Building-services contractors need a valve that shuts off or throttles water in 3 inch heating, cooling and supply lines. They want a hand-operated butterfly valve that one fitter can carry, hang between two pipe flanges and work in gloves. They often open a line for repair, so either pipe must come off while the other stays bolted and full. The user must see at a glance how far the valve is open, and the setting must stay put when the hand lets go.

The maker is a valve works. Its presses strike only vertically, and its toolroom holds straight reamers only.

| Item | Target or limit |
|---|---|
| Volume | 10,000 a year |
| Works cost | 40 euros at most |
| Pipe flanges | ASME B16.1 class 125, 3 inch: four 5/8-11 UNC bolts on 152.4 mm, 190 mm outside, 78 mm pipe bore |
| Gap between flanges, bolted up | 46 mm |
| Later actuator | ISO 5211 F07 pattern, 70 mm circle |
| Working pressure | 10.3 bar (150 psi), from either side |
| Tests | body at 1.5 times, shut valve at 1.1 times; no part may yield |
| Water | −10 to 100 °C |
| Clear passage, fully open | 55% of the valve's bore or more |
| Part-open settings that pass water | 6 or more |
| Hand force at the middle of the grip | 200 N to turn, 50 N to free a setting |
| Height above pipe axis | 240 mm at most |
| Handle reach from its turning axis | 300 mm at most |
| Under the handle | 25 mm for fingers, above 25 mm of lagging on the flanges |
| Mass | 6 kg at most |

## Design

**What the pressure and the hand ask**

Two loads govern. Pressure on a shut disc of about 79 mm is 4,914 mm² × 1.03 MPa = 5.1 kN. The torque to break a wet rubber seat I take as 33 N·m, an estimate to be tested.

With one pipe off, pressure also pushes on the whole lining: 8,659 mm² × 1.03 MPa = 8.9 kN. With the remaining flange's squeeze I allow 11 kN.

**Choosing the layout**

| Choice | Taken | Rejected, and why |
|---|---|---|
| Body | ring with four tapped lugs | Clamped by through bolts: neither pipe can come off alone. Two flanges: 19 mm each leaves 8 mm between them, too little for a 5/8 nut. |
| Lug shape | lugs joined by webs | Plain round body, 185 mm across and 39 mm thick: 4.9 kg before neck, disc or lever. |
| Seal | one rubber lining that also seals the flanges | Separate gaskets: two more parts to buy and line up. |
| Operation | direct lever | Gearbox: 33 N·m does not need one, and the cost aim does not allow one. |
| Holding a setting | notches | Friction clamp: at 25 mm mean radius, two faces and 0.15 friction, it needs 4.4 kN. |

The lugs are 39 mm thick and threaded through, so each flange's bolt can have 19.5 mm of thread, 1.2 diameters.

**A lining that stays put with one pipe missing**

Bare rubber would creep out under one-sided pressure. It is therefore moulded onto a phenolic ring, which is pressed into the 105 mm bore down to a shoulder. Pushed that way, the ring bears at about 29 MPa. Pushed the other way, it moves 0.3 mm until its two stem holes bear on the stem, at 5,500 N / (17.92 × 9.55 mm) = 32 MPa.

The lining is 49 mm wide in a 46 mm body, so each flange squeezes 1.5 mm of rubber. EPDM suits hot water and glycol.

**The disc and stem share one narrow passage**

The disc's rim is part of a 79.1 mm sphere in a 77.8 mm bore, which gives 0.65 mm of squeeze all round. The hub's flat ends press 0.8 mm into flats in the rubber at every angle. Where the disc enters the pipe its swing is 64 mm across, well inside 78 mm.

The stem wants to be thick for strength and thin for flow. Its weakest section is at the cross pin, near mid-span. Taking the hub as stiff, half the load acts 17.2 mm from the bushing: 2,530 N × 17.2 mm = 43.5 N·m.

| Stem | Net stress at 10.3 bar | Passage left |
|---|---|---|
| 12 mm, same pin | about 650 MPa, above the 600 MPa yield of tempered bar | more |
| 14 mm, same pin | 41.7 N·m / 122 mm³ = 342 MPa, but yields at the pin hole's edge | about 64%, with a 22 mm hub |
| **18 mm** | 43.5 N·m / 321 mm³ = 136 MPa | about 58%, with a 26 mm hub |
| 20 mm | low | 55%, on the limit |

The edge of the pin hole decides the size. A 14 mm stem, whose smaller hub ends 16.5 mm from the bushing, would take 41.7 N·m and reach an estimated 584 MPa there at working pressure. One pipe off makes it worse: the 11 kN less the disc's 5.1 kN is the ring's push, which adds 2,950 N × 6.7 mm = 19.8 N·m, so the shut test would ask 1.1 × 584 × 61.5 / 41.7 = 947 MPa of a steel that yields at 600. The 18 mm stem takes 63.3 N·m in that test's worst case before the factor of 1.1, and its hole's edge about 947 × 63.3 / 61.5 × (13.92 / 17.92)³ = 457 MPa. Full torque at working pressure adds about four times its 29 MPa of shear: 457 / 1.1 + 4 × 29 = 531 MPa.

The toolroom has no taper reamers, so the pin is a 5 mm parallel dowel in a 4.98 mm hole, reamed through hub and stem together. At 33 N·m its shear is 1,842 N / 19.6 mm² = 94 MPa.

The foot bushing carries 2,530 N / (17.92 × 17.2 mm) = 8.2 MPa, where plain PTFE would creep; I use bronze. An O-ring between the two top bushings, squeezed 13%, seals the neck. Above them the stem carries only torque, so it steps down to 14 mm for the thrust washer, circlip and lever. A circlip trapped under the notch plate keeps the stem in even if the pin breaks.

**A handle that clears the lagging and holds its setting**

Flange and lagging reach 120 mm from the pipe axis. With the top flange at 181 mm, the handle's lowest point is at 154 mm, leaving 34 mm for fingers.

The lever lies parallel to the disc and so shows its position. A spring rocks a trigger so that its nose rises into a notch of a fixed plate. The notch's flanks stand upright, so torque cannot push the nose out. Squeezing drops the nose 1.7 mm below the plate.

Ten notches at 10° leave teeth 4.1 mm wide at the root in 4 mm sheet. At 8° they would be 2.3 mm, too thin to punch well. At 33 N·m the nose carries 33,000 / 57 = 579 N. Bent tabs on the plate stop the lever at 0° and 90°.

**Materials and processes at 10,000 a year**

| Piece | Material | Process and what it asks |
|---|---|---|
| Body | cast iron | sand cast, milled, stem bore reamed in line, epoxy powder; 1 to 3° draft, 3 mm stock |
| Backing ring | phenolic | hot pressed, land turned, holes drilled; 1° draft |
| Seat | EPDM | moulded on the ring with two side cores |
| Disc | 316 stainless | investment cast, rim turned about the bore |
| Stem | 420 stainless, bought tempered | turned, milled, ground |
| Notch plate | S355 | progressive die, zinc plated |
| Lever, trigger | S355 | drawn and trimmed, painted |
| Lever hub | S355 | turned, broached, tapped, welded to lever |
| Spring | 304 stainless | coiled, closed ends |
| Label | PET film | die cut |

The cost aim decides the lever: a pressing instead of a casting. Its dimples, which guide the trigger, are struck with the channel on its side over a mandrel, because the presses strike only vertically.

Bushings, O-ring, dowel, circlip, washers, screws, nuts, rivet and weld stud are bought in standard sizes.

**Building it from the top down**

1. Press in the foot, neck and first top bushing. Each is wider than the one below, so all enter from the top. Add the O-ring and last bushing.
2. Press in the lining, its key in the body's notch, and push in the greased disc edgewise.
3. Slide the thrust washer onto the stem's 14 mm end and snap the circlip in above it. Pass the stem, still without its cross hole, down until the washer lies on the body and the circlip on the washer. Drill and ream hub and stem together; press in the dowel.
4. Bolt on the notch plate.
5. Aside, weld hub and stud to the lever and paint it; add spring, trigger and rivet.
6. Slide the lever on and tighten its screw into the stem's pocket, then the lock nut. Stick on the label and test.

**Verdict on each target**

| Target | Verdict |
|---|---|
| Volume | met: tooling and processes are chosen for 10,000 a year |
| Cost | not costed; parts and labour must be added up against the 40 euros before release; served by the iron body, pressed lever and bought parts |
| Flanges, 46 mm gap, F07 | met; an actuator needs a coupling for the stem's two flats, and a plate under it to keep the circlip trapped |
| Either pipe off | to be tested; see below |
| Working pressure | to be tested; 136 MPa on the stem's net section |
| Tests without yielding | stem met by estimate, 457 of 600 MPa at its pin hole; body to be tested, with the disc ajar |
| −10 to 100 °C | to be tested |
| Passage | met, about 58% |
| Settings | met: seven, from 20° to 80° |
| Turning force | 33 N·m / 0.209 m = 158 N; met with both pipes on if the torque estimate holds; missed by estimate, at 234 N, with the pipe on the key's side off |
| Freeing force | 54 N at the spring × 69 / 98 mm = 38 N: met with the nose unloaded; to be tested with flow torque on it |
| Height, reach | met: 213.5 mm, 260 mm |
| Finger room | met, 34 mm |
| Mass | met by estimate, about 5.2 kg |

Weak spots:

- The 18 mm stem rubs more in its bushings and lining than a 14 mm one would. At 200 N the hand gives 200 N × 0.209 m = 41.8 N·m, so the 33 N·m has some room to grow; it is to be tested on this stem.
- At the end of a line, the face with the key belongs on the live pipe. The other way round, the seal keeps 1.2 of its 1.5 mm squeeze and the valve turns stiffly. At 0.15 friction the ring's push adds 5,900 N × 9 mm × 0.15 = 8 N·m at its holes and as much at the bushings: about 49 N·m in all, or 234 N at the grip. That misses the 200 N limit, so the ring needs a stop of its own on the key's side, which isn't in the model yet.
- The disc cracks open at about 13°, so the 10° notch passes no water.
- If 33 N·m is forced against the latch or a stop, the ends of the hub's weld are estimated to pass yield in a small spot. This is not settled: the fillet must become thicker or the hub's collar wider before release.

design.py (build123d, millimetres) builds the pieces and their assembly, and ends with product, the parts list, where each made piece names the folder of its shop programs. Its other words: bodies: what moves as one, the first standing still; joins: how the copies of a body hold; joints: a tree, each at 0 in the pose drawn; after: joints that move first; holds_by: the pair that keeps a setting, or hand, or load; flexible: thin and springy; stops: copies that meet at the end of a range; springs: their two ends; order: each copy with the way it comes from, and how far; show: about six seconds of the product at work; stands: false if it is held, hung or bolted down; mounted: what a wall, door or bench holds; in_place: wound, tied or threaded where it sits; yearly: how many are made in a year; spec: the ratings, loads, sizes and flows of such a product; turn: leaves its place by turning.

FILE: design.py
"""Lug butterfly valve, 3 inch, with a ten-position latching lever."""
import math

from build123d import *


# Body: pipe along Z, stem along Y. Faces and lugs mate with ASME B16.1 class 125 flanges, 5/8-11 UNC.
face_to_face, face_d, body_bore = 46, 122, 105
back_bore, bore_lead = 101, 0.6  # the step between the bores is the seat's shoulder
ring_d, lug_d, lug_thick, lug_blend = 128, 33, 39, 12
bolt_circle, lug_count, lug_thread, lug_pitch = 152.4, 4, 15.875, 25.4 / 11
web_span, web_thick = 140, 31
neck_d, top, bottom = 33, 181, 95
draft, edge_round, step_blend, neck_blend, stock = 1.5, 1.5, 2, 3, 3
pad_width, pad_start, pad_high = 29, 137, 18.5
locator_d, locator_x, locator_ys, locator_high = 15, 8.5, (-82, 124), 17
# Top flange, with the bolt pattern of ISO 5211 F07
flange, flange_thick, flange_corner, flange_draft = 70, 13, 10, 1
flange_circle, flange_hole, flange_holes = 70, 9.5, 4
recess_d, recess_deep = 29, 4
recess_z = top - recess_deep

# Seat and its backing ring. With one pipe off, the ring bears on the body's shoulder one way and on the stem the other.
seat_tight, seat_width, seat_mouth, seat_round = 0.6, 49, 81.5, 0.8
seat_bore, seat_band, seat_flats, seat_hole, seat_grip = 77.8, 28, 73, 16.8, 5
key_angle, key_base, key_tip, key_width, key_deep, key_round = 177, 51.5, 59, 7, 2, 1
backing_d, backing_land, backing_end_d, backing_stock, backing_lead = body_bore + 0.1, 22, 98, 1, 0.3
backing_bore, backing_width, backing_hole, backing_draft = 86, 36, 18.5, 1

# Disc and stem: stem along Z, blade along X
disc_d, disc_length, disc_hub, disc_blend = 79.1, 74.6, 26, 10
blade_root, blade_rim, rim_round, disc_stock = 9, 4.5, 2, 0.7
panel_x, panel_size, panel_floor = 24, (28, 9), 2.5
pin_d, pin_z, pin_length, pin_lead = 5, 5, 28, 0.6
pin_hole = pin_d - 0.02  # the stock undersize reamer for dowels
stem_size, head_size, stem_flats, stem_play = 18, 14, 10, 0.08
stem_step = recess_z - 0.5  # from here up, under the thrust washer, the stem carries only torque
stem_d, flat_y = stem_size - stem_play, (stem_flats - stem_play) / 2
stem_foot, stem_head, stem_lead, foot_lead = 74, 32, 1, 2.5
screw_pocket, pocket_deep = 5.3, 1.5  # takes the lever screw's tip
thrust_washer, stem_float = (15, 28, 2.5), 0.1
groove_d, groove_width = 13.4, 1.1  # for a DIN 471 circlip
clip_d, clip_offset, clip_thick, clip_lug, clip_eye = 16.8, 0.4, 1, 3.5, 1.7
clip_z = recess_z + thrust_washer[2] + stem_float
groove_z = clip_z + clip_thick - groove_width

# Bearings: ISO 4379 bushings, outside and length. All go in from the top, each size past the wider seats to its own shoulder.
foot_bush, neck_bush, top_bush = (20, 20), (22, 20), (24, 12)
bush_tight, bush_edge, bush_lead, bush_pass = 0.04, 0.3, 1, 0.5
oring_bore, oring_cord, gland = 17.04, 3.53, 5  # AS568-209, between the two top bushings
foot_bush_z, neck_bush_z, top_bush_z = -74, 55, recess_z - 2 * top_bush[1] - gland

# Lever: along +X, Z = 0 on the top flange
lever_length, lever_width, lever_thick, lever_round = 260, 26, 2.5, 7.5
lever_top, lever_rim, grip_rim = 32.5, 8.5, 15.5
relief = [(127, lever_rim), (138, 19.5), (141, 19.5), (144, grip_rim)]
tip_notch = 3
dimple_top, dimple_round, dimple_play = 18, 2, 0.4  # the dimples guide the trigger and take its side load
dimples = [(110, 16), (78, 9)]  # middle and length of each floor
pivot_x, pivot_z, rivet_d, rivet_hole = 111, 14, 3, 3.2
crown_hole, screw_hole, screw_z, screw_d, screw_length = 14.5, 5.8, 17, 5, 16
hub_d, hub_foot, hub_top, collar_d, hub_chamfer = lever_width - 2 * lever_thick - 0.2, 5, 25, 33, 0.5
crown = lever_top - lever_thick

# Notch plate: shut at +X, open at +Y
plate_r, plate_thick, tooth_r, root_r, plate_round = 51, 4, 59.5, 53.5, 1
notches, notch_step, notch_root, notch_mouth = 10, 10, 5.2, 7
notch = [(tooth_r, -notch_mouth / 2), (root_r, -notch_root / 2), (root_r, notch_root / 2), (tooth_r, notch_mouth / 2)]
travel = (notches - 1) * notch_step
plate_bore = 15
slot_circle = 82.6  # the slots also fit a 3 1/4 inch top flange circle
lock_hole, lock_r, lock_angles = 6, 48.5, (25, 65)
tab_side, tab_width, tab_high, tab_bend = lever_width / 2, 12, 12, 3.2
tab_relief = plate_thick  # each stop stands off by a slot, which keeps its bend from tearing
tab_root = plate_r - plate_thick - tab_bend
relief_end = tab_root - plate_thick / 2

# Trigger: a U, given by its keel and its back as seen from the side
trigger_thick, trigger_width, keel_round, ripple_round, tip_round, back_round = 2, 11, 5, 20, 6, 2
dimple_waist = trigger_width + dimple_play + 2 * lever_thick
nose_x, nose_top, tip_x, squeeze = root_r + 1, lever_rim - 1, 242, 10
keel = [(90, 5), (103, 5), (128, 1), (176, -11.5), (185, -12), (195, -17), (204, -17.5), (214, -22), (223, -23), (tip_x, -29)]
nose = [(83, 4, 11), (77, 2.3, 10.8), (71, 0.7, 9.6), (63, -0.7, 7.2), (54, -1, 4.5)]  # x, keel and width: pinched to the notches' taper
heel = [(x, crown - 0.1) for x in (77, 85)]  # rests against the lever's crown
trigger_back = [(nose_x, nose_top), (72, nose_top), *heel, (89, 16), (98, 16), (104, 20), (118, 20), (130, 14),
                (189, 0.5), (221, -10), (234, -19), (tip_x + 5, -20)]

# Spring, and the stud that guides it and ends the squeeze
spring_x, spring_d, spring_wire, spring_coils, spring_notch = 180, 16, 1.5, 6, 14.6  # square to the lever
spring_free, stud_d, stud_length, stud_lead = 42, 10, 20, 0.5
stud_x = spring_x + 0.8  # midway in the swing of the spring's foot
stud_arm = stud_x - pivot_x + math.sqrt((stud_d / 2 - stud_lead) ** 2 - (trigger_width / 2 - trigger_thick) ** 2)
spring_z = pivot_z + (crown - stud_length - pivot_z) * math.cos(math.radians(squeeze)) - stud_arm * math.sin(math.radians(squeeze))
crown_round, crown_flat = lever_round - lever_thick, lever_width - 2 * lever_round  # these rounds centre the spring's top
spring_top = crown - crown_round + math.sqrt(crown_round ** 2 - ((spring_d - crown_flat) / 2) ** 2)
spring_fitted = spring_top - spring_z

label_size, label_thick, label_corner, label_y = (26, 25), 0.2, 1.5, 152
bolt_d, bolt_length, bolt_angles = 8, 30, (135, 315)
nut_size = (13, 6.8)  # across flats, high
bolt_head, screw_head, screw_nut = (13, 5.3), (8, 3.5), (8, 4.7)
bolt_washer = (8.4, 16, 1.6)
lock_washer = (8.2, 14.8, 2)
opening = notch_step

ON = (Align.CENTER, Align.CENTER, Align.MIN)
PIN = Location((0, 0, pin_z), (90, 0, 0))


def along_stem(y):
    """The plane across the body's stem axis at y."""
    return Plane((0, y, 0), x_dir=(-1, 0, 0), z_dir=(0, 1, 0))


def polar(r, angle):
    return r * math.cos(math.radians(angle)), r * math.sin(math.radians(angle))


def cone_length(step, angle):
    """How far a drill's point or a lead-in of that included angle runs along the axis for a step in radius."""
    return step / math.tan(math.radians(angle / 2))


def key_outline():
    with BuildSketch() as key:
        Polygon((key_base, -key_width / 2), (key_tip, 0), (key_base, key_width / 2), align=None)
        fillet(key.vertices().sort_by(Axis.X)[-1], key_round)
    return key.sketch.rotate(Axis.Z, key_angle)


def body_casting():
    """The body's outside as cast, with stock on both pipe faces and the top face."""
    with BuildPart() as ring:
        with BuildSketch() as outline:
            Circle(ring_d / 2)
            with PolarLocations(bolt_circle / 4, lug_count, 45):
                SlotCenterToCenter(bolt_circle / 2, lug_d)
            fillet(outline.vertices().sort_by_distance((0, 0, 0))[:2 * lug_count], lug_blend)
        extrude(amount=lug_thick / 2, taper=draft)
        fillet(ring.edges().group_by(Axis.Z)[-1], edge_round)
        with BuildSketch(Plane.XY.offset(lug_thick / 2)):
            Circle(face_d / 2)
        extrude(amount=(face_to_face - lug_thick) / 2 + stock, taper=draft)
        fillet(ring.faces().filter_by(Plane.XY).sort_by(Axis.Z)[1].inner_wires()[0].edges(), edge_round / 2)
        mirror(about=Plane.XY)
    with BuildPart() as top_flange:
        with BuildSketch(Pos(0, top - flange_thick)):
            Rectangle(flange, flange_thick + stock, align=(Align.CENTER, Align.MIN))
        extrude(amount=flange / 2, taper=flange_draft, both=True)
        fillet(top_flange.faces().filter_by(Plane.XY).edges().filter_by(Axis.Y), flange_corner)
        fillet([e for e in top_flange.edges() if e.center().Y < top - flange_thick + 1 and abs(e.center().Z) > 1], edge_round)
    with BuildPart() as label_pad:
        with BuildSketch(Pos(0, pad_start)):
            RectangleRounded(pad_width, top - pad_start, neck_blend, align=(Align.CENTER, Align.MIN))
        extrude(amount=pad_high, taper=2 * draft)
        fillet(label_pad.edges().group_by(Axis.Z)[-1], 0.5)
    with BuildPart() as neck:
        with BuildSketch(along_stem(-bottom - 0.1)):
            Circle(neck_d / 2)
        extrude(amount=bottom + top + 1)
        fillet(neck.edges().sort_by(Axis.Y)[0], edge_round)
        for lean in (draft, -draft):
            split(bisect_by=Plane((0, -bottom, 0), z_dir=(0, *polar(1, lean))))
    with BuildPart() as casting:
        with BuildSketch():
            Rectangle(bolt_circle / math.sqrt(2), web_span)
        extrude(amount=web_thick / 2, taper=draft, both=True)
        fillet(casting.faces().filter_by(Plane.XY).edges().filter_by(Axis.X), edge_round)
        for feature, blend in ((neck, neck_blend), (ring, step_blend), (label_pad, step_blend), (top_flange, neck_blend)):
            add(feature)
            fillet(casting.edges(Select.NEW), blend)
        with BuildSketch():  # two locating pads
            with Locations([(locator_x / 2, y) for y in locator_ys]):
                Rectangle(locator_x, locator_d)
            with Locations([(locator_x, y) for y in locator_ys]):
                Circle(locator_d / 2)
        extrude(amount=locator_high, taper=draft)
    return casting.part


def make_body():
    casting, key = body_casting(), key_outline()
    with BuildPart() as body:
        add(casting)
        with BuildSketch(Plane.XY.offset(face_to_face / 2), Plane.YX.offset(face_to_face / 2)):
            Circle(ring_d / 2)
        extrude(amount=2 * stock, mode=Mode.SUBTRACT)
        split(bisect_by=along_stem(top), keep=Keep.BOTTOM)
        for d, mouth, floor in ((body_bore, face_to_face / 2, -backing_land / 2), (back_bore, -backing_land / 2, -face_to_face)):
            with Locations((0, 0, mouth)):
                CounterSinkHole(d / 2, d / 2 + bore_lead, mouth - floor, counter_sink_angle=60)
        with PolarLocations(bolt_circle / 2, lug_count, 45):
            Hole(lug_thread / 2)
        with BuildSketch(Plane.XY.offset(face_to_face / 2)):
            add(key)
        extrude(amount=-key_deep, mode=Mode.SUBTRACT)
        with BuildSketch(along_stem(top)):
            with PolarLocations(flange_circle / 2, flange_holes, 45):
                Circle(flange_hole / 2)
        extrude(amount=-flange_thick, mode=Mode.SUBTRACT)
        with BuildSketch():  # stem bore, from its blind end: shoulder, seat, lead-in and clear way for each bushing
            r = foot_bush[0] / 2 - bush_edge
            steps = [(0, foot_bush_z - cone_length(r, 118))]
            for (d, length), y in ((foot_bush, foot_bush_z), (neck_bush, neck_bush_z)):
                steps += [(r, y), (d / 2, y), (d / 2, y + length)]
                r = (d + bush_pass) / 2
                steps += [(r, y + length + cone_length(bush_pass / 2, 118))]
            seat = top_bush[0] / 2
            Polygon(*steps, (r, top_bush_z), (seat, top_bush_z), (seat, recess_z - cone_length(bore_lead, 60)),
                    (seat + bore_lead, recess_z), (recess_d / 2, recess_z), (recess_d / 2, top), (0, top), align=None)
        revolve(axis=Axis.Y, mode=Mode.SUBTRACT)
    return body.part


def backing_blank():
    """The ring as moulded, with stock on the land that is pressed into the body."""
    with BuildPart() as ring:
        with BuildSketch(Plane.XZ):
            r0, r1, z = backing_bore / 2, backing_end_d / 2, backing_width / 2
            lean = z * math.tan(math.radians(backing_draft))
            Polygon((r0, 0), (r0 + lean, -z), (r1 - lean, -z), (r1, 0), (r1 - lean, z), (r0 + lean, z), align=None)
            r2, z = backing_d / 2 + backing_stock, backing_land / 2
            Polygon((r1 - 1, -z), (r2 - lean, -z), (r2, 0), (r2 - lean, z), (r1 - 1, z), align=None)
        revolve(axis=Axis.Z)
    return ring.part


def make_backing_ring():
    blank = backing_blank()
    with BuildPart() as ring:
        add(blank)
        Cylinder(backing_d / 2, seat_width, mode=Mode.INTERSECT)
        chamfer(ring.edges().filter_by(GeomType.CIRCLE).group_by(SortBy.RADIUS)[-1].sort_by(Axis.Z)[0], backing_lead)
        with Locations(along_stem(0)):
            Hole(backing_hole / 2)
    return ring.part


def seat_core():
    """One stem hole: tight on the stem in the lining, then as wide as the ring's hole, which stays bare."""
    with BuildPart() as core:
        for d, y in ((seat_hole, seat_flats / 2), (backing_hole, seat_flats / 2 + seat_grip)):
            with Locations(along_stem(y)):
                Cylinder(d / 2, body_bore - y, align=ON)
    return core.part


def make_seat():
    key, ring, core = key_outline(), make_backing_ring(), seat_core()
    with BuildPart() as waterway:
        with BuildSketch(Plane.XZ) as half:
            z = seat_width / 2
            Polygon((0, 0), (seat_bore / 2, 0), (seat_bore / 2, seat_band / 2), (seat_mouth / 2, z),
                    (backing_bore / 2, z), (0, z + 1), align=None)
            fillet(half.vertices().sort_by(Axis.X)[-2], seat_round)
            mirror(about=Plane.XZ)
        revolve(axis=Axis.Z)
        with BuildSketch(Plane.YZ):  # flats for the ends of the disc's hub
            y0, y1 = seat_flats / 2, seat_mouth / 2 + 2
            Polygon((y0, seat_band / 2), (y0, -seat_band / 2), (y1, -z), (y1, z), align=None)
            mirror(about=Plane.YZ)
        extrude(amount=seat_bore / 2, both=True, mode=Mode.SUBTRACT)
    with BuildPart() as seat:
        Cylinder((back_bore + seat_tight) / 2, seat_width)
        with Locations((0, 0, backing_land / 2)):
            Cylinder((body_bore + seat_tight) / 2, (seat_width - backing_land) / 2, align=ON)
        ends = seat.edges().sort_by(Axis.Z)
        fillet([ends[0], ends[-1]], seat_round)
        for room in (waterway, core, core.rotate(Axis.Z, 180), ring):
            add(room, mode=Mode.SUBTRACT)
        with BuildSketch(Plane.XY.offset(face_to_face / 2 - key_deep)):
            add(key)
        extrude(amount=key_deep)
    return seat.part


def disc_casting():
    """Blade and hub as cast, with stock on the spherical rim."""
    with BuildPart() as disc:
        with BuildSketch() as section:
            r = disc_d / 2 + 3
            Polygon((0, -blade_root / 2), (r, -blade_rim / 2), (r, blade_rim / 2), (0, blade_root / 2), align=None)
            mirror(about=Plane.YZ)
            Circle(disc_hub / 2)
            fillet(section.vertices().sort_by_distance((0, 0, 0))[:4], disc_blend)
        extrude(amount=r, both=True)
        Sphere(disc_d / 2 + disc_stock, rotation=(90, 0, 0), mode=Mode.INTERSECT)
        fillet([e for e in disc.faces().filter_by(GeomType.SPHERE).edges() if abs(e.center().Y) > 1], rim_round)
        with BuildSketch(Plane.ZX.offset(panel_floor)):  # sunk panel for the heat number
            with Locations((0, panel_x)):
                RectangleRounded(*panel_size, 1)
        extrude(amount=blade_root, mode=Mode.SUBTRACT)
    return disc.part


def make_disc():
    casting = disc_casting()
    with BuildPart() as disc:
        add(casting)
        Sphere(disc_d / 2, rotation=(90, 0, 0), mode=Mode.INTERSECT)
        Cylinder(disc_d, disc_length, mode=Mode.INTERSECT)
        Hole(stem_size / 2)
        with Locations(PIN):
            Hole(pin_hole / 2)
    return disc.part


def make_stem():
    with BuildPart() as stem:
        with BuildSketch(Plane.XZ):  # the foot has a long lead-in for the seals
            r, head, tip = stem_d / 2, (head_size - stem_play) / 2, top + stem_head
            Polygon((0, -stem_foot), (r - stem_lead, -stem_foot), (r, foot_lead - stem_foot), (r, stem_step), (head, stem_step),
                    (head, tip - stem_lead), (head - stem_lead, tip), (0, tip), align=None)
            with Locations((groove_d / 2, groove_z)):
                Rectangle(r, groove_width, align=Align.MIN, mode=Mode.SUBTRACT)
        revolve(axis=Axis.Z)
        flats = [Plane((0, side * flat_y, top), x_dir=(0, 0, 1), z_dir=(0, side, 0)) for side in (1, -1)]
        with Locations(flats):  # the lever's hub stands on the flats' square shoulders
            with Locations((hub_foot, 0)):
                Box(stem_head, stem_size, r, align=(Align.MIN, Align.CENTER, Align.MIN), mode=Mode.SUBTRACT)
            with Locations((screw_z, 0)):
                Hole(screw_pocket / 2, pocket_deep)
        with Locations(PIN):
            Hole(pin_hole / 2)
    return stem.part


def make_bushing(d, length):
    with BuildPart() as bushing:
        with BuildSketch(Plane.XZ) as wall:
            r0, r1 = stem_size / 2, (d + bush_tight) / 2
            Polygon((r0, 0), (r1 - bush_edge, 0), (r1, bush_lead), (r1, length), (r0, length), align=None)
            chamfer(wall.vertices().group_by(Axis.X)[0], bush_edge)
        revolve(axis=Axis.Z)
    return bushing.part


def make_notch_plate():
    with BuildPart() as stops:
        with BuildSketch(Plane.YZ.offset(-tab_side)) as leg:
            inside = plate_r - plate_thick
            Polygon((relief_end, 0), (plate_r, 0), (plate_r, tab_high), (inside, tab_high), (inside, plate_thick),
                    (relief_end, plate_thick), align=None)
            fillet(leg.vertices().sort_by_distance((inside, plate_thick, 0))[0], tab_bend)
            fillet(leg.vertices().sort_by_distance((plate_r, 0, 0))[0], tab_bend + plate_thick)
        extrude(amount=-tab_width)
        mirror(about=Plane((0, 0, 0), z_dir=(1, -1, 0)))
    with BuildPart() as plate:
        with BuildSketch() as outline:
            Circle(tooth_r)
            with Locations((tab_relief - tab_side, tab_relief - tab_side)):
                Rectangle(2 * tooth_r, 2 * tooth_r, align=Align.MIN, mode=Mode.INTERSECT)
            with PolarLocations(0, notches, 0, travel, endpoint=True):
                Polygon(*notch, align=None, mode=Mode.SUBTRACT)
            fillet(outline.vertices(), plate_round)
            Circle(plate_r)
            with Locations((-tab_side - tab_width, tab_root), (tab_root, -tab_side - tab_width)):
                Rectangle(tab_width, tab_width, align=Align.MIN, mode=Mode.SUBTRACT)
            with Locations((-tab_side, relief_end)):
                RectangleRounded(tab_relief, tab_high, plate_round, align=Align.MIN, mode=Mode.SUBTRACT)
            with Locations((relief_end, -tab_side)):
                RectangleRounded(tab_high, tab_relief, plate_round, align=Align.MIN, mode=Mode.SUBTRACT)
            Circle(plate_bore / 2, mode=Mode.SUBTRACT)
            with PolarLocations(flange_circle / 2, flange_holes):
                Circle(flange_hole / 2, mode=Mode.SUBTRACT)
            with PolarLocations((flange_circle + slot_circle) / 4, flange_holes, 45):
                SlotCenterToCenter((slot_circle - flange_circle) / 2, flange_hole, mode=Mode.SUBTRACT)
            with Locations([polar(lock_r, a) for a in lock_angles]):
                Circle(lock_hole / 2, mode=Mode.SUBTRACT)
        extrude(amount=plate_thick)
        add(stops)
    return plate.part


def lever_form(wall=0, rim=lever_rim):
    """What lies inside the lever's outer skin, or inside its wall, down to the rim."""
    with BuildPart() as form:
        with BuildSketch(Pos(wall - lever_width / 2, 0, rim)):
            SlotOverall(lever_length + lever_width / 2 - 2 * wall, lever_width - 2 * wall, align=(Align.MIN, Align.CENTER))
        extrude(amount=lever_top - wall - rim)
        fillet(form.edges().group_by(Axis.Z)[-1], lever_round - wall)
    return form.part


def dimple_punches(x, length):
    """The pair that strikes one dimple into each wall."""
    with BuildPart() as punch:
        with BuildSketch(Plane.XZ.offset(dimple_waist / 2)):
            with Locations((x, 0)):
                RectangleRounded(length, 2 * dimple_top, 1.5 * dimple_round)
        extrude(amount=lever_width / 2, taper=-45)
        fillet(punch.faces().sort_by(Axis.Y)[-1].edges(), dimple_round)
        mirror(about=Plane.XZ)
    return punch.part


def make_lever(dimpled=True):
    """The lever, or the plain channel before it gets its dimples and pivot holes."""
    form, punches = lever_form(), [dimple_punches(*dimple) for dimple in dimples if dimpled]
    with BuildPart() as lever:
        add(form)
        for punch in punches:
            add(punch, mode=Mode.SUBTRACT)
            fillet([e for e in lever.edges(Select.NEW) if e.center().Z > lever_rim + 1], dimple_round + lever_thick)
        offset(amount=-lever_thick, openings=lever.faces().sort_by(Axis.Z)[0])
        with BuildSketch(Plane.XZ) as trim:
            end = lever_length + lever_width
            Polygon((relief[0][0] - lever_rim, 0), (end, 0), (end, grip_rim), *relief[::-1], align=None)
            fillet(trim.vertices().filter_by_position(Axis.Y, grip_rim, lever_top), lever_thick)
        extrude(amount=lever_width, both=True, mode=Mode.SUBTRACT)
        with Locations(Location((lever_length, 0, grip_rim), (0, 90, 0))):
            Hole(tip_notch / 2, 2 * lever_thick)
        if dimpled:
            with Locations(Location((pivot_x, 0, pivot_z), (90, 0, 0))):
                Hole(rivet_hole / 2)
        with Locations(Location((0, -lever_width / 2, screw_z), (90, 0, 0))):
            Hole(screw_hole / 2, 2 * lever_thick)
        Hole(crown_hole / 2)
    return lever.part


def socket_outline():
    with BuildSketch() as socket:
        Circle(head_size / 2)
        Rectangle(2 * head_size, stem_flats, mode=Mode.INTERSECT)
    return socket.sketch


def make_lever_hub():
    socket = socket_outline()
    with BuildPart() as hub:
        with Locations((0, 0, hub_foot)):
            Cylinder(collar_d / 2, lever_rim - hub_foot, align=ON)
            Cylinder(hub_d / 2, hub_top - hub_foot, align=ON)
        ends = hub.edges().sort_by(Axis.Z)
        chamfer([ends[0], ends[-1]], hub_chamfer)
        extrude(socket, lever_top, mode=Mode.SUBTRACT)
        with BuildSketch(Plane.XZ):
            with Locations((0, screw_z)):
                Circle(screw_d / 2)
        extrude(amount=hub_d, mode=Mode.SUBTRACT)
    return hub.part

def trigger_form(wall=0, pinched=True):
    """What lies inside the trigger's outer skin, or inside its wall, up past its back; the nose shut or still open."""
    high = lever_top + wall
    with BuildPart() as form:
        with BuildSketch(Plane.XZ) as side:
            Polygon((0, keel[0][1]), *keel[1:], (tip_x, high + wall), (0, high + wall), align=None)
            fillet(side.vertices().filter_by_position(Axis.X, keel[0][0], tip_x - 1), ripple_round)
            fillet(side.vertices().sort_by(Axis.Y)[0], tip_round)
            if wall:
                offset(amount=-wall)
        extrude(amount=trigger_width / 2 - wall, both=True)
        split(bisect_by=Plane.YZ.offset(keel[0][0]))
        flanks = form.faces().filter_by(Plane.XZ).edges()
        fillet([e for e in flanks if e.center().Z < crown and e.center().X > keel[0][0] + 1], keel_round - wall)
        sections = [form.faces().sort_by(Axis.X)[0]]
        for x, z, width in nose:
            width = width if pinched else trigger_width
            fold = (keel_round - trigger_thick) * (width - 2 * trigger_thick) / (trigger_width - 2 * trigger_thick)
            with BuildSketch(Plane.YZ.offset(x), mode=Mode.PRIVATE) as section:
                with Locations((0, z + wall)):
                    Rectangle(width - 2 * wall, high - z - wall, align=(Align.CENTER, Align.MIN))
                fillet(section.vertices().group_by(Axis.Y)[0], fold + trigger_thick - wall)
            sections.append(section.sketch.face())
        loft(sections)
    return form.part

def make_trigger():
    outside, inside = trigger_form(), trigger_form(trigger_thick)
    with BuildPart() as trigger:
        add(outside)
        add(inside, mode=Mode.SUBTRACT)
        with BuildSketch(Plane.XZ.offset(-lever_width / 2)) as side:
            low = 2 * keel[-1][1]
            Polygon((nose_x, 0), (nose_x - low, low), (trigger_back[-1][0], low), *trigger_back[::-1], align=None)
            fillet(side.vertices(), back_round)
            with Locations((spring_x, spring_z)):
                Rectangle(spring_notch, spring_d, align=(Align.CENTER, Align.MIN), mode=Mode.SUBTRACT)
            with Locations((pivot_x, pivot_z)):
                Circle(rivet_hole / 2, mode=Mode.SUBTRACT)
        extrude(amount=lever_width, mode=Mode.INTERSECT)
    return trigger.part


def make_washer(bore, outside, thick):
    with BuildPart() as washer:
        Cylinder(outside / 2, thick, align=ON)
        Hole(bore / 2)
    return washer.part


def make_spring():
    return make_washer(spring_d - 2 * spring_wire, spring_d, spring_fitted)


def make_label():
    with BuildPart() as label:
        with BuildSketch():
            RectangleRounded(*label_size, label_corner)
        extrude(amount=label_thick)
    return label.part


def make_lock_washer():
    ring = make_washer(*lock_washer)
    with BuildPart() as washer:
        add(ring)
        Box(bolt_d, 1, bolt_d, align=(Align.MIN, Align.CENTER, Align.CENTER), mode=Mode.SUBTRACT)
    return washer.part


def hexagon(flats, high):
    with BuildPart() as head:
        Cylinder(0.58 * flats, high, align=ON)
        chamfer(head.edges().filter_by(GeomType.CIRCLE), 0.085 * flats)
        with BuildSketch():
            RegularPolygon(flats / 2, 6, major_radius=False)
        extrude(amount=high, mode=Mode.INTERSECT)
    return head.part


def make_bolt(d, length, flats, high):
    head = hexagon(flats, high)
    with BuildPart() as bolt:
        with Locations((0, 0, -length)):
            Cylinder(d / 2, length, align=ON)
        chamfer(bolt.edges().sort_by(Axis.Z)[0], 0.6)
        add(head)
    return bolt.part


def make_nut(d, flats, high):
    blank = hexagon(flats, high)
    with BuildPart() as nut:
        add(blank)
        Hole(d / 2)
    return nut.part


def make_disc_pin():
    with BuildPart() as pin:
        Cylinder(pin_d / 2, pin_length)
        chamfer(pin.edges().filter_by(GeomType.CIRCLE), pin_lead)
    return pin.part


def make_spring_stud():
    with BuildPart() as stud:
        Cylinder(stud_d / 2, stud_length, align=ON)
        chamfer(stud.edges().filter_by(GeomType.CIRCLE), stud_lead)
    return stud.part


def make_rivet():
    with BuildPart() as rivet:
        with BuildSketch(Plane.XZ):
            with BuildLine():
                r, head_r, head = rivet_d / 2, 0.875 * rivet_d, 0.6 * rivet_d
                Polyline((head_r, 0), (r, 0), (r, -dimple_waist), (head_r, -dimple_waist))
                TangentArc((0, head), (head_r, 0), tangent=(1, 0))
                TangentArc((0, -dimple_waist - head), (head_r, -dimple_waist), tangent=(1, 0))
                Line((0, head), (0, -dimple_waist - head))
            make_face()
        revolve(axis=Axis.Z)
    return rivet.part


def make_oring():
    with BuildPart() as ring:
        Torus((oring_bore + oring_cord) / 2, oring_cord / 2)
    return ring.part


def make_circlip():
    with BuildPart() as clip:
        with BuildSketch():
            with Locations((-clip_offset, 0)):
                Circle(clip_d / 2)
            with PolarLocations((groove_d + clip_lug) / 2 - 0.1, 2, -16, 32, endpoint=True):  # eyes for the pliers
                RectangleRounded(clip_lug, clip_lug, clip_lug / 3)
                Circle(clip_eye / 2, mode=Mode.SUBTRACT)
            Circle(groove_d / 2, mode=Mode.SUBTRACT)
            Rectangle(clip_d, 1, align=(Align.MIN, Align.CENTER), mode=Mode.SUBTRACT)
        extrude(amount=clip_thick)
    return clip.part


# Frames: the pipe, the stem as it stands and as turned, and both of these at the top flange
PIPE = Pos(0, 0, plate_r)
NECK = PIPE * along_stem(0).location
STEM = NECK * Rot(0, 0, opening)
PLATE = NECK * Pos(0, 0, top)
LEVER = STEM * Pos(0, 0, top)
BOLTS = [PLATE * Pos(polar(flange_circle / 2, a)) for a in bolt_angles]
nut_seat = -flange_thick + (polar(flange_circle / 2, 45)[1] - lock_washer[1] / 2) * math.tan(math.radians(flange_draft))

if __name__ == "__main__":
    bushing, bolt, nut = make_bushing(*top_bush), make_bolt(bolt_d, bolt_length, *bolt_head), make_nut(bolt_d, *nut_size)
    washer, lock = make_washer(*bolt_washer), make_lock_washer()
    screw = make_bolt(screw_d, screw_length, *screw_head)
    assembly = Compound(children=[
        PIPE * make_body(),  # Body-1
        PIPE * make_backing_ring(),  # Backing ring-1
        PIPE * make_seat(),  # Seat-1
        PIPE * Pos(0, label_y, pad_high) * make_label(),  # Label-1
        NECK * Pos(0, 0, foot_bush_z) * make_bushing(*foot_bush),  # Foot bushing-1
        NECK * Pos(0, 0, neck_bush_z) * make_bushing(*neck_bush),  # Neck bushing-1
        *[NECK * Pos(0, 0, z) * bushing for z in (top_bush_z, recess_z - top_bush[1])],  # Bushing
        NECK * Pos(0, 0, top_bush_z + top_bush[1] + gland / 2) * make_oring(),  # O-ring-1
        NECK * Pos(0, 0, recess_z) * make_washer(*thrust_washer),  # Thrust washer-1
        STEM * make_disc(),  # Disc-1
        STEM * make_stem(),  # Stem-1
        STEM * PIN * make_disc_pin(),  # Disc pin-1
        STEM * Pos(0, 0, clip_z) * make_circlip(),  # Circlip-1
        PLATE * make_notch_plate(),  # Notch plate-1
        *[at * Pos(0, 0, plate_thick) * washer for at in BOLTS],  # Washer
        *[at * Pos(0, 0, plate_thick + bolt_washer[2]) * bolt for at in BOLTS],  # Plate bolt
        *[at * Pos(0, 0, nut_seat - lock_washer[2]) * lock for at in BOLTS],  # Lock washer
        *[at * Pos(0, 0, nut_seat - lock_washer[2] - nut_size[1]) * Rot(0, 0, 30) * nut for at in BOLTS],  # Nut
        LEVER * make_lever(),  # Lever-1
        LEVER * make_lever_hub(),  # Lever hub-1
        LEVER * Location((0, pocket_deep - flat_y - screw_length, screw_z), (90, 0, 0)) * screw,  # Lever screw-1
        LEVER * Location((0, -lever_width / 2, screw_z), (90, 0, 0)) * make_nut(screw_d, *screw_nut),  # Lock nut-1
        LEVER * Pos(stud_x, 0, crown - stud_length) * make_spring_stud(),  # Spring stud-1
        LEVER * Pos(spring_x, 0, spring_z) * make_spring(),  # Spring-1
        LEVER * make_trigger(),  # Trigger-1
        LEVER * Location((pivot_x, dimple_waist / 2, pivot_z), (-90, 0, 0)) * make_rivet(),  # Pivot rivet-1
    ])


def point(frame, x, y, z):
    return list((frame * Pos(x, y, z)).position)


across = list(Plane(LEVER).y_dir)
back = [-v for v in across]
UP, OUT, IN = [0, 0, 1], [0, 1, 0], [0, -1, 0]
GREEN, BLACK, STAINLESS = "#479872 paint", "#24242b paint", "stainless steel"

product = {
    "name": "Lug butterfly valve, 3 inch, with latching lever",
    "yearly": 10000,
    "pieces": {
        "Body": {"folder": "body", "material": "cast iron", "finish": GREEN},
        "Backing ring": {"folder": "backing_ring", "material": "bakelite", "finish": "brown plastic"},
        "Seat": {"folder": "seat", "material": "rubber EPDM", "finish": "black rubber"},
        "Label": {"folder": "label", "material": "PET", "finish": "#f5ec3c plastic"},
        "Disc": {"folder": "disc", "material": "stainless steel 316", "finish": STAINLESS},
        "Stem": {"folder": "stem", "material": "stainless steel 420", "finish": STAINLESS},
        "Notch plate": {"folder": "notch_plate", "material": "structural steel S355", "finish": "zinc steel"},  # S355MC strip
        "Lever": {"folder": "lever", "material": "structural steel S355", "finish": BLACK},  # S355MC strip
        "Lever hub": {"folder": "lever_hub", "material": "structural steel S355", "finish": BLACK},
        "Trigger": {"folder": "trigger", "material": "structural steel S355", "finish": BLACK},  # S355MC strip
        "Spring": {"folder": "spring", "material": "stainless steel 304", "finish": STAINLESS},
        **{name: {"bought": f"plain bushing ISO 4379 C {stem_size} x {d} x {length}", "material": "phosphor bronze", "finish": "bronze"}
           for name, (d, length) in (("Bushing", top_bush), ("Neck bushing", neck_bush), ("Foot bushing", foot_bush))},
        "O-ring": {"bought": f"ORING {oring_bore}x{oring_cord}", "material": "rubber EPDM"},
        "Disc pin": {"bought": f"hardened dowel pin ISO 8734 {pin_d} x {pin_length} C1", "material": "stainless steel 420", "finish": STAINLESS},
        "Thrust washer": {"bought": f"ISO7089 M{head_size}", "material": "stainless steel 304", "finish": STAINLESS},
        "Circlip": {"bought": f"external circlip DIN 471 {head_size} x {clip_thick}", "material": "stainless spring steel 301",
                    "finish": STAINLESS, "flexible": True},
        "Plate bolt": {"bought": f"ISO4017 M{bolt_d}x{bolt_length}", "material": "stainless steel 304", "finish": STAINLESS},
        "Washer": {"bought": f"ISO7089 M{bolt_d}", "material": "stainless steel 304", "finish": STAINLESS},
        "Lock washer": {"bought": f"split lock washer DIN 127 B{bolt_d}", "material": "stainless steel 304", "finish": STAINLESS},
        "Nut": {"bought": f"ISO4032 M{bolt_d}", "material": "stainless steel 304", "finish": STAINLESS},
        "Lever screw": {"bought": f"ISO4017 M{screw_d}x{screw_length}", "material": "stainless steel 304", "finish": STAINLESS},
        "Lock nut": {"bought": f"ISO4032 M{screw_d}", "material": "stainless steel 304", "finish": STAINLESS},
        "Spring stud": {"bought": f"plain projection weld pin {stud_d} x {stud_length}", "material": "mild steel S235", "finish": BLACK},
        # Named as set, by its grip. It comes semi-tubular and 18.5 long, and is rolled over to a stop
        "Pivot rivet": {"bought": f"RIVET {rivet_d}x{dimple_waist}", "finish": BLACK},
    },
    "bodies": {
        "valve": ["Body-1"],
        "lever": ["Stem-1", "Disc-1", "Disc pin-1", "Circlip-1", "Lever-1", "Lever hub-1",
                  "Lever screw-1", "Lock nut-1", "Spring stud-1", "Spring-1", "Pivot rivet-1"],
        "trigger": ["Trigger-1"],
    },
    "joins": [
        ["Seat-1", "Backing ring-1", "overmould"], ["Label-1", "Body-1", "glue"], ["Circlip-1", "Stem-1", "snap"],
        ["Backing ring-1", "Body-1", "press"],  # down to the shoulder; the stem then pins both
        *[[bushing, "Body-1", "press"] for bushing in ("Foot bushing-1", "Neck bushing-1", "Bushing-1", "Bushing-2")],
        ["Disc pin-1", "Stem-1", "press"], ["Disc pin-1", "Disc-1", "press"],  # one hole, reamed through both together
        ["Lever hub-1", "Lever-1", "weld"],  # MIG fillet on the collar's ledge, both on a dummy stem
        ["Spring stud-1", "Lever-1", "weld"],  # projection weld
    ],
    "joints": [
        {"name": "turn", "type": "hinge", "on": "valve", "moves": "lever", "at": point(LEVER, 0, 0, 0), "axis": OUT,
         "range": [-opening, travel - opening], "after": {"squeeze": squeeze}, "holds_by": ["Trigger-1", "Notch plate-1"]},
        {"name": "squeeze", "type": "hinge", "on": "lever", "moves": "trigger", "at": point(LEVER, pivot_x, 0, pivot_z),
         "axis": back, "range": [0, squeeze]},
    ],
    "stops": [
        {"joint": "turn", "at": -opening, "between": ["Lever-1", "Notch plate-1"]},
        {"joint": "turn", "at": travel - opening, "between": ["Lever-1", "Notch plate-1"]},
        {"joint": "squeeze", "at": 0, "between": ["Trigger-1", "Lever-1"]},
        {"joint": "squeeze", "at": squeeze, "between": ["Trigger-1", "Spring stud-1"]},
    ],
    "springs": [{"copy": "Spring-1", "from": ["trigger", point(LEVER, spring_x, 0, spring_z)],
                 "to": ["lever", point(LEVER, spring_x, 0, spring_top)]}],
    "order": [
        {"put": ["Body-1"]},
        {"put": ["Foot bushing-1"], "from": OUT, "travel": 260},
        {"put": ["Neck bushing-1"], "from": OUT, "travel": 130},
        {"put": ["Bushing-1"], "from": OUT, "travel": 40},
        {"put": ["O-ring-1"], "from": OUT, "travel": 40},
        {"put": ["Bushing-2"], "from": OUT, "travel": 40},  # flush: the ram stops on the recess's floor
        {"group": "cartridge", "steps": [{"put": ["Backing ring-1"]}, {"put": ["Seat-1"], "in_place": "poured"}]},  # moulded on
        {"put": ["@cartridge"], "from": UP, "travel": 60},  # greased; a tapered drift through the neck lines up its holes
        {"put": ["Disc-1"], "turn": {"at": point(STEM, 0, 0, 0), "axis": OUT, "angle": travel - opening}, "from": UP, "travel": 70},
        {"group": "spindle", "steps": [
            {"put": ["Stem-1"]},
            {"put": ["Thrust washer-1"], "from": OUT, "travel": 50},
            {"put": ["Circlip-1"], "from": OUT, "travel": 50}]},
        {"put": ["@spindle"], "from": OUT, "travel": 270},  # still without its cross hole, until the circlip meets the washer
        {"put": ["Disc pin-1"], "from": across, "travel": 50},  # once hub and stem are drilled and reamed together, in place
        {"put": ["Notch plate-1"], "from": OUT, "travel": 50},
        {"put": ["Washer-1", "Washer-2"], "from": OUT, "travel": 40},
        {"put": ["Plate bolt-1", "Plate bolt-2"], "from": OUT, "travel": 60},
        {"put": ["Lock washer-1", "Lock washer-2"], "from": IN, "travel": 30},
        {"put": ["Nut-1", "Nut-2"], "from": IN, "travel": 30},
        {"group": "handle", "steps": [
            {"put": ["Lever-1"]},
            {"put": ["Lever hub-1", "Spring stud-1"], "from": IN, "travel": 40},
            {"put": ["Spring-1"], "from": IN, "travel": 40},
            {"put": ["Trigger-1"], "from": IN, "travel": 50},
            {"put": ["Pivot rivet-1"], "from": across, "travel": 30}]},
        {"put": ["@handle"], "from": OUT, "travel": 60},
        {"group": "set screw", "steps": [{"put": ["Lever screw-1"]}, {"put": ["Lock nut-1"], "from": across, "travel": 20}]},
        {"put": ["@set screw"], "from": back, "travel": 20},
        {"put": ["Label-1"], "from": UP, "travel": 50},
    ],
    "show": [
        {"move": {"squeeze": squeeze}, "seconds": 0.5},
        {"move": {"turn": travel - opening}, "seconds": 1.8},
        {"move": {"squeeze": 0}, "seconds": 0.6},
        {"move": {"squeeze": squeeze}, "seconds": 0.6},
        {"move": {"turn": -opening}, "seconds": 2},
        {"move": {"squeeze": 0}, "seconds": 0.5},
    ],
    "stands": False,
    "mounted": ["Body-1"],
    "spec": {
        "grams": 5150,
        "mates": [["Body-1", f"PCD {bolt_circle}"], ["Body-1", f"PCD {flange_circle}"]],
        "work": [{"drive": "turn", "by": "arm", "out": "turn", "travel": travel, "newtons": 33000}],  # N mm
        "loads": [{"joint": "turn", "newton_metres": 33}, {"in": "Body-1", "bar": 10.3},
                  {"on": "Disc-1", "newtons": 5100, "way": UP, "at": point(STEM, 0, 0, 0)}],  # that pressure on the shut disc
        "flows": [{"of": "water", "bar": 10.3, "in": point(PIPE, 22, 0, 20), "out": point(PIPE, 22, 0, -20),
                   "open": {"turn": travel - opening}, "shut": {"turn": -opening}, "bore": 23}],  # a half moon on each side of the disc
    },
}
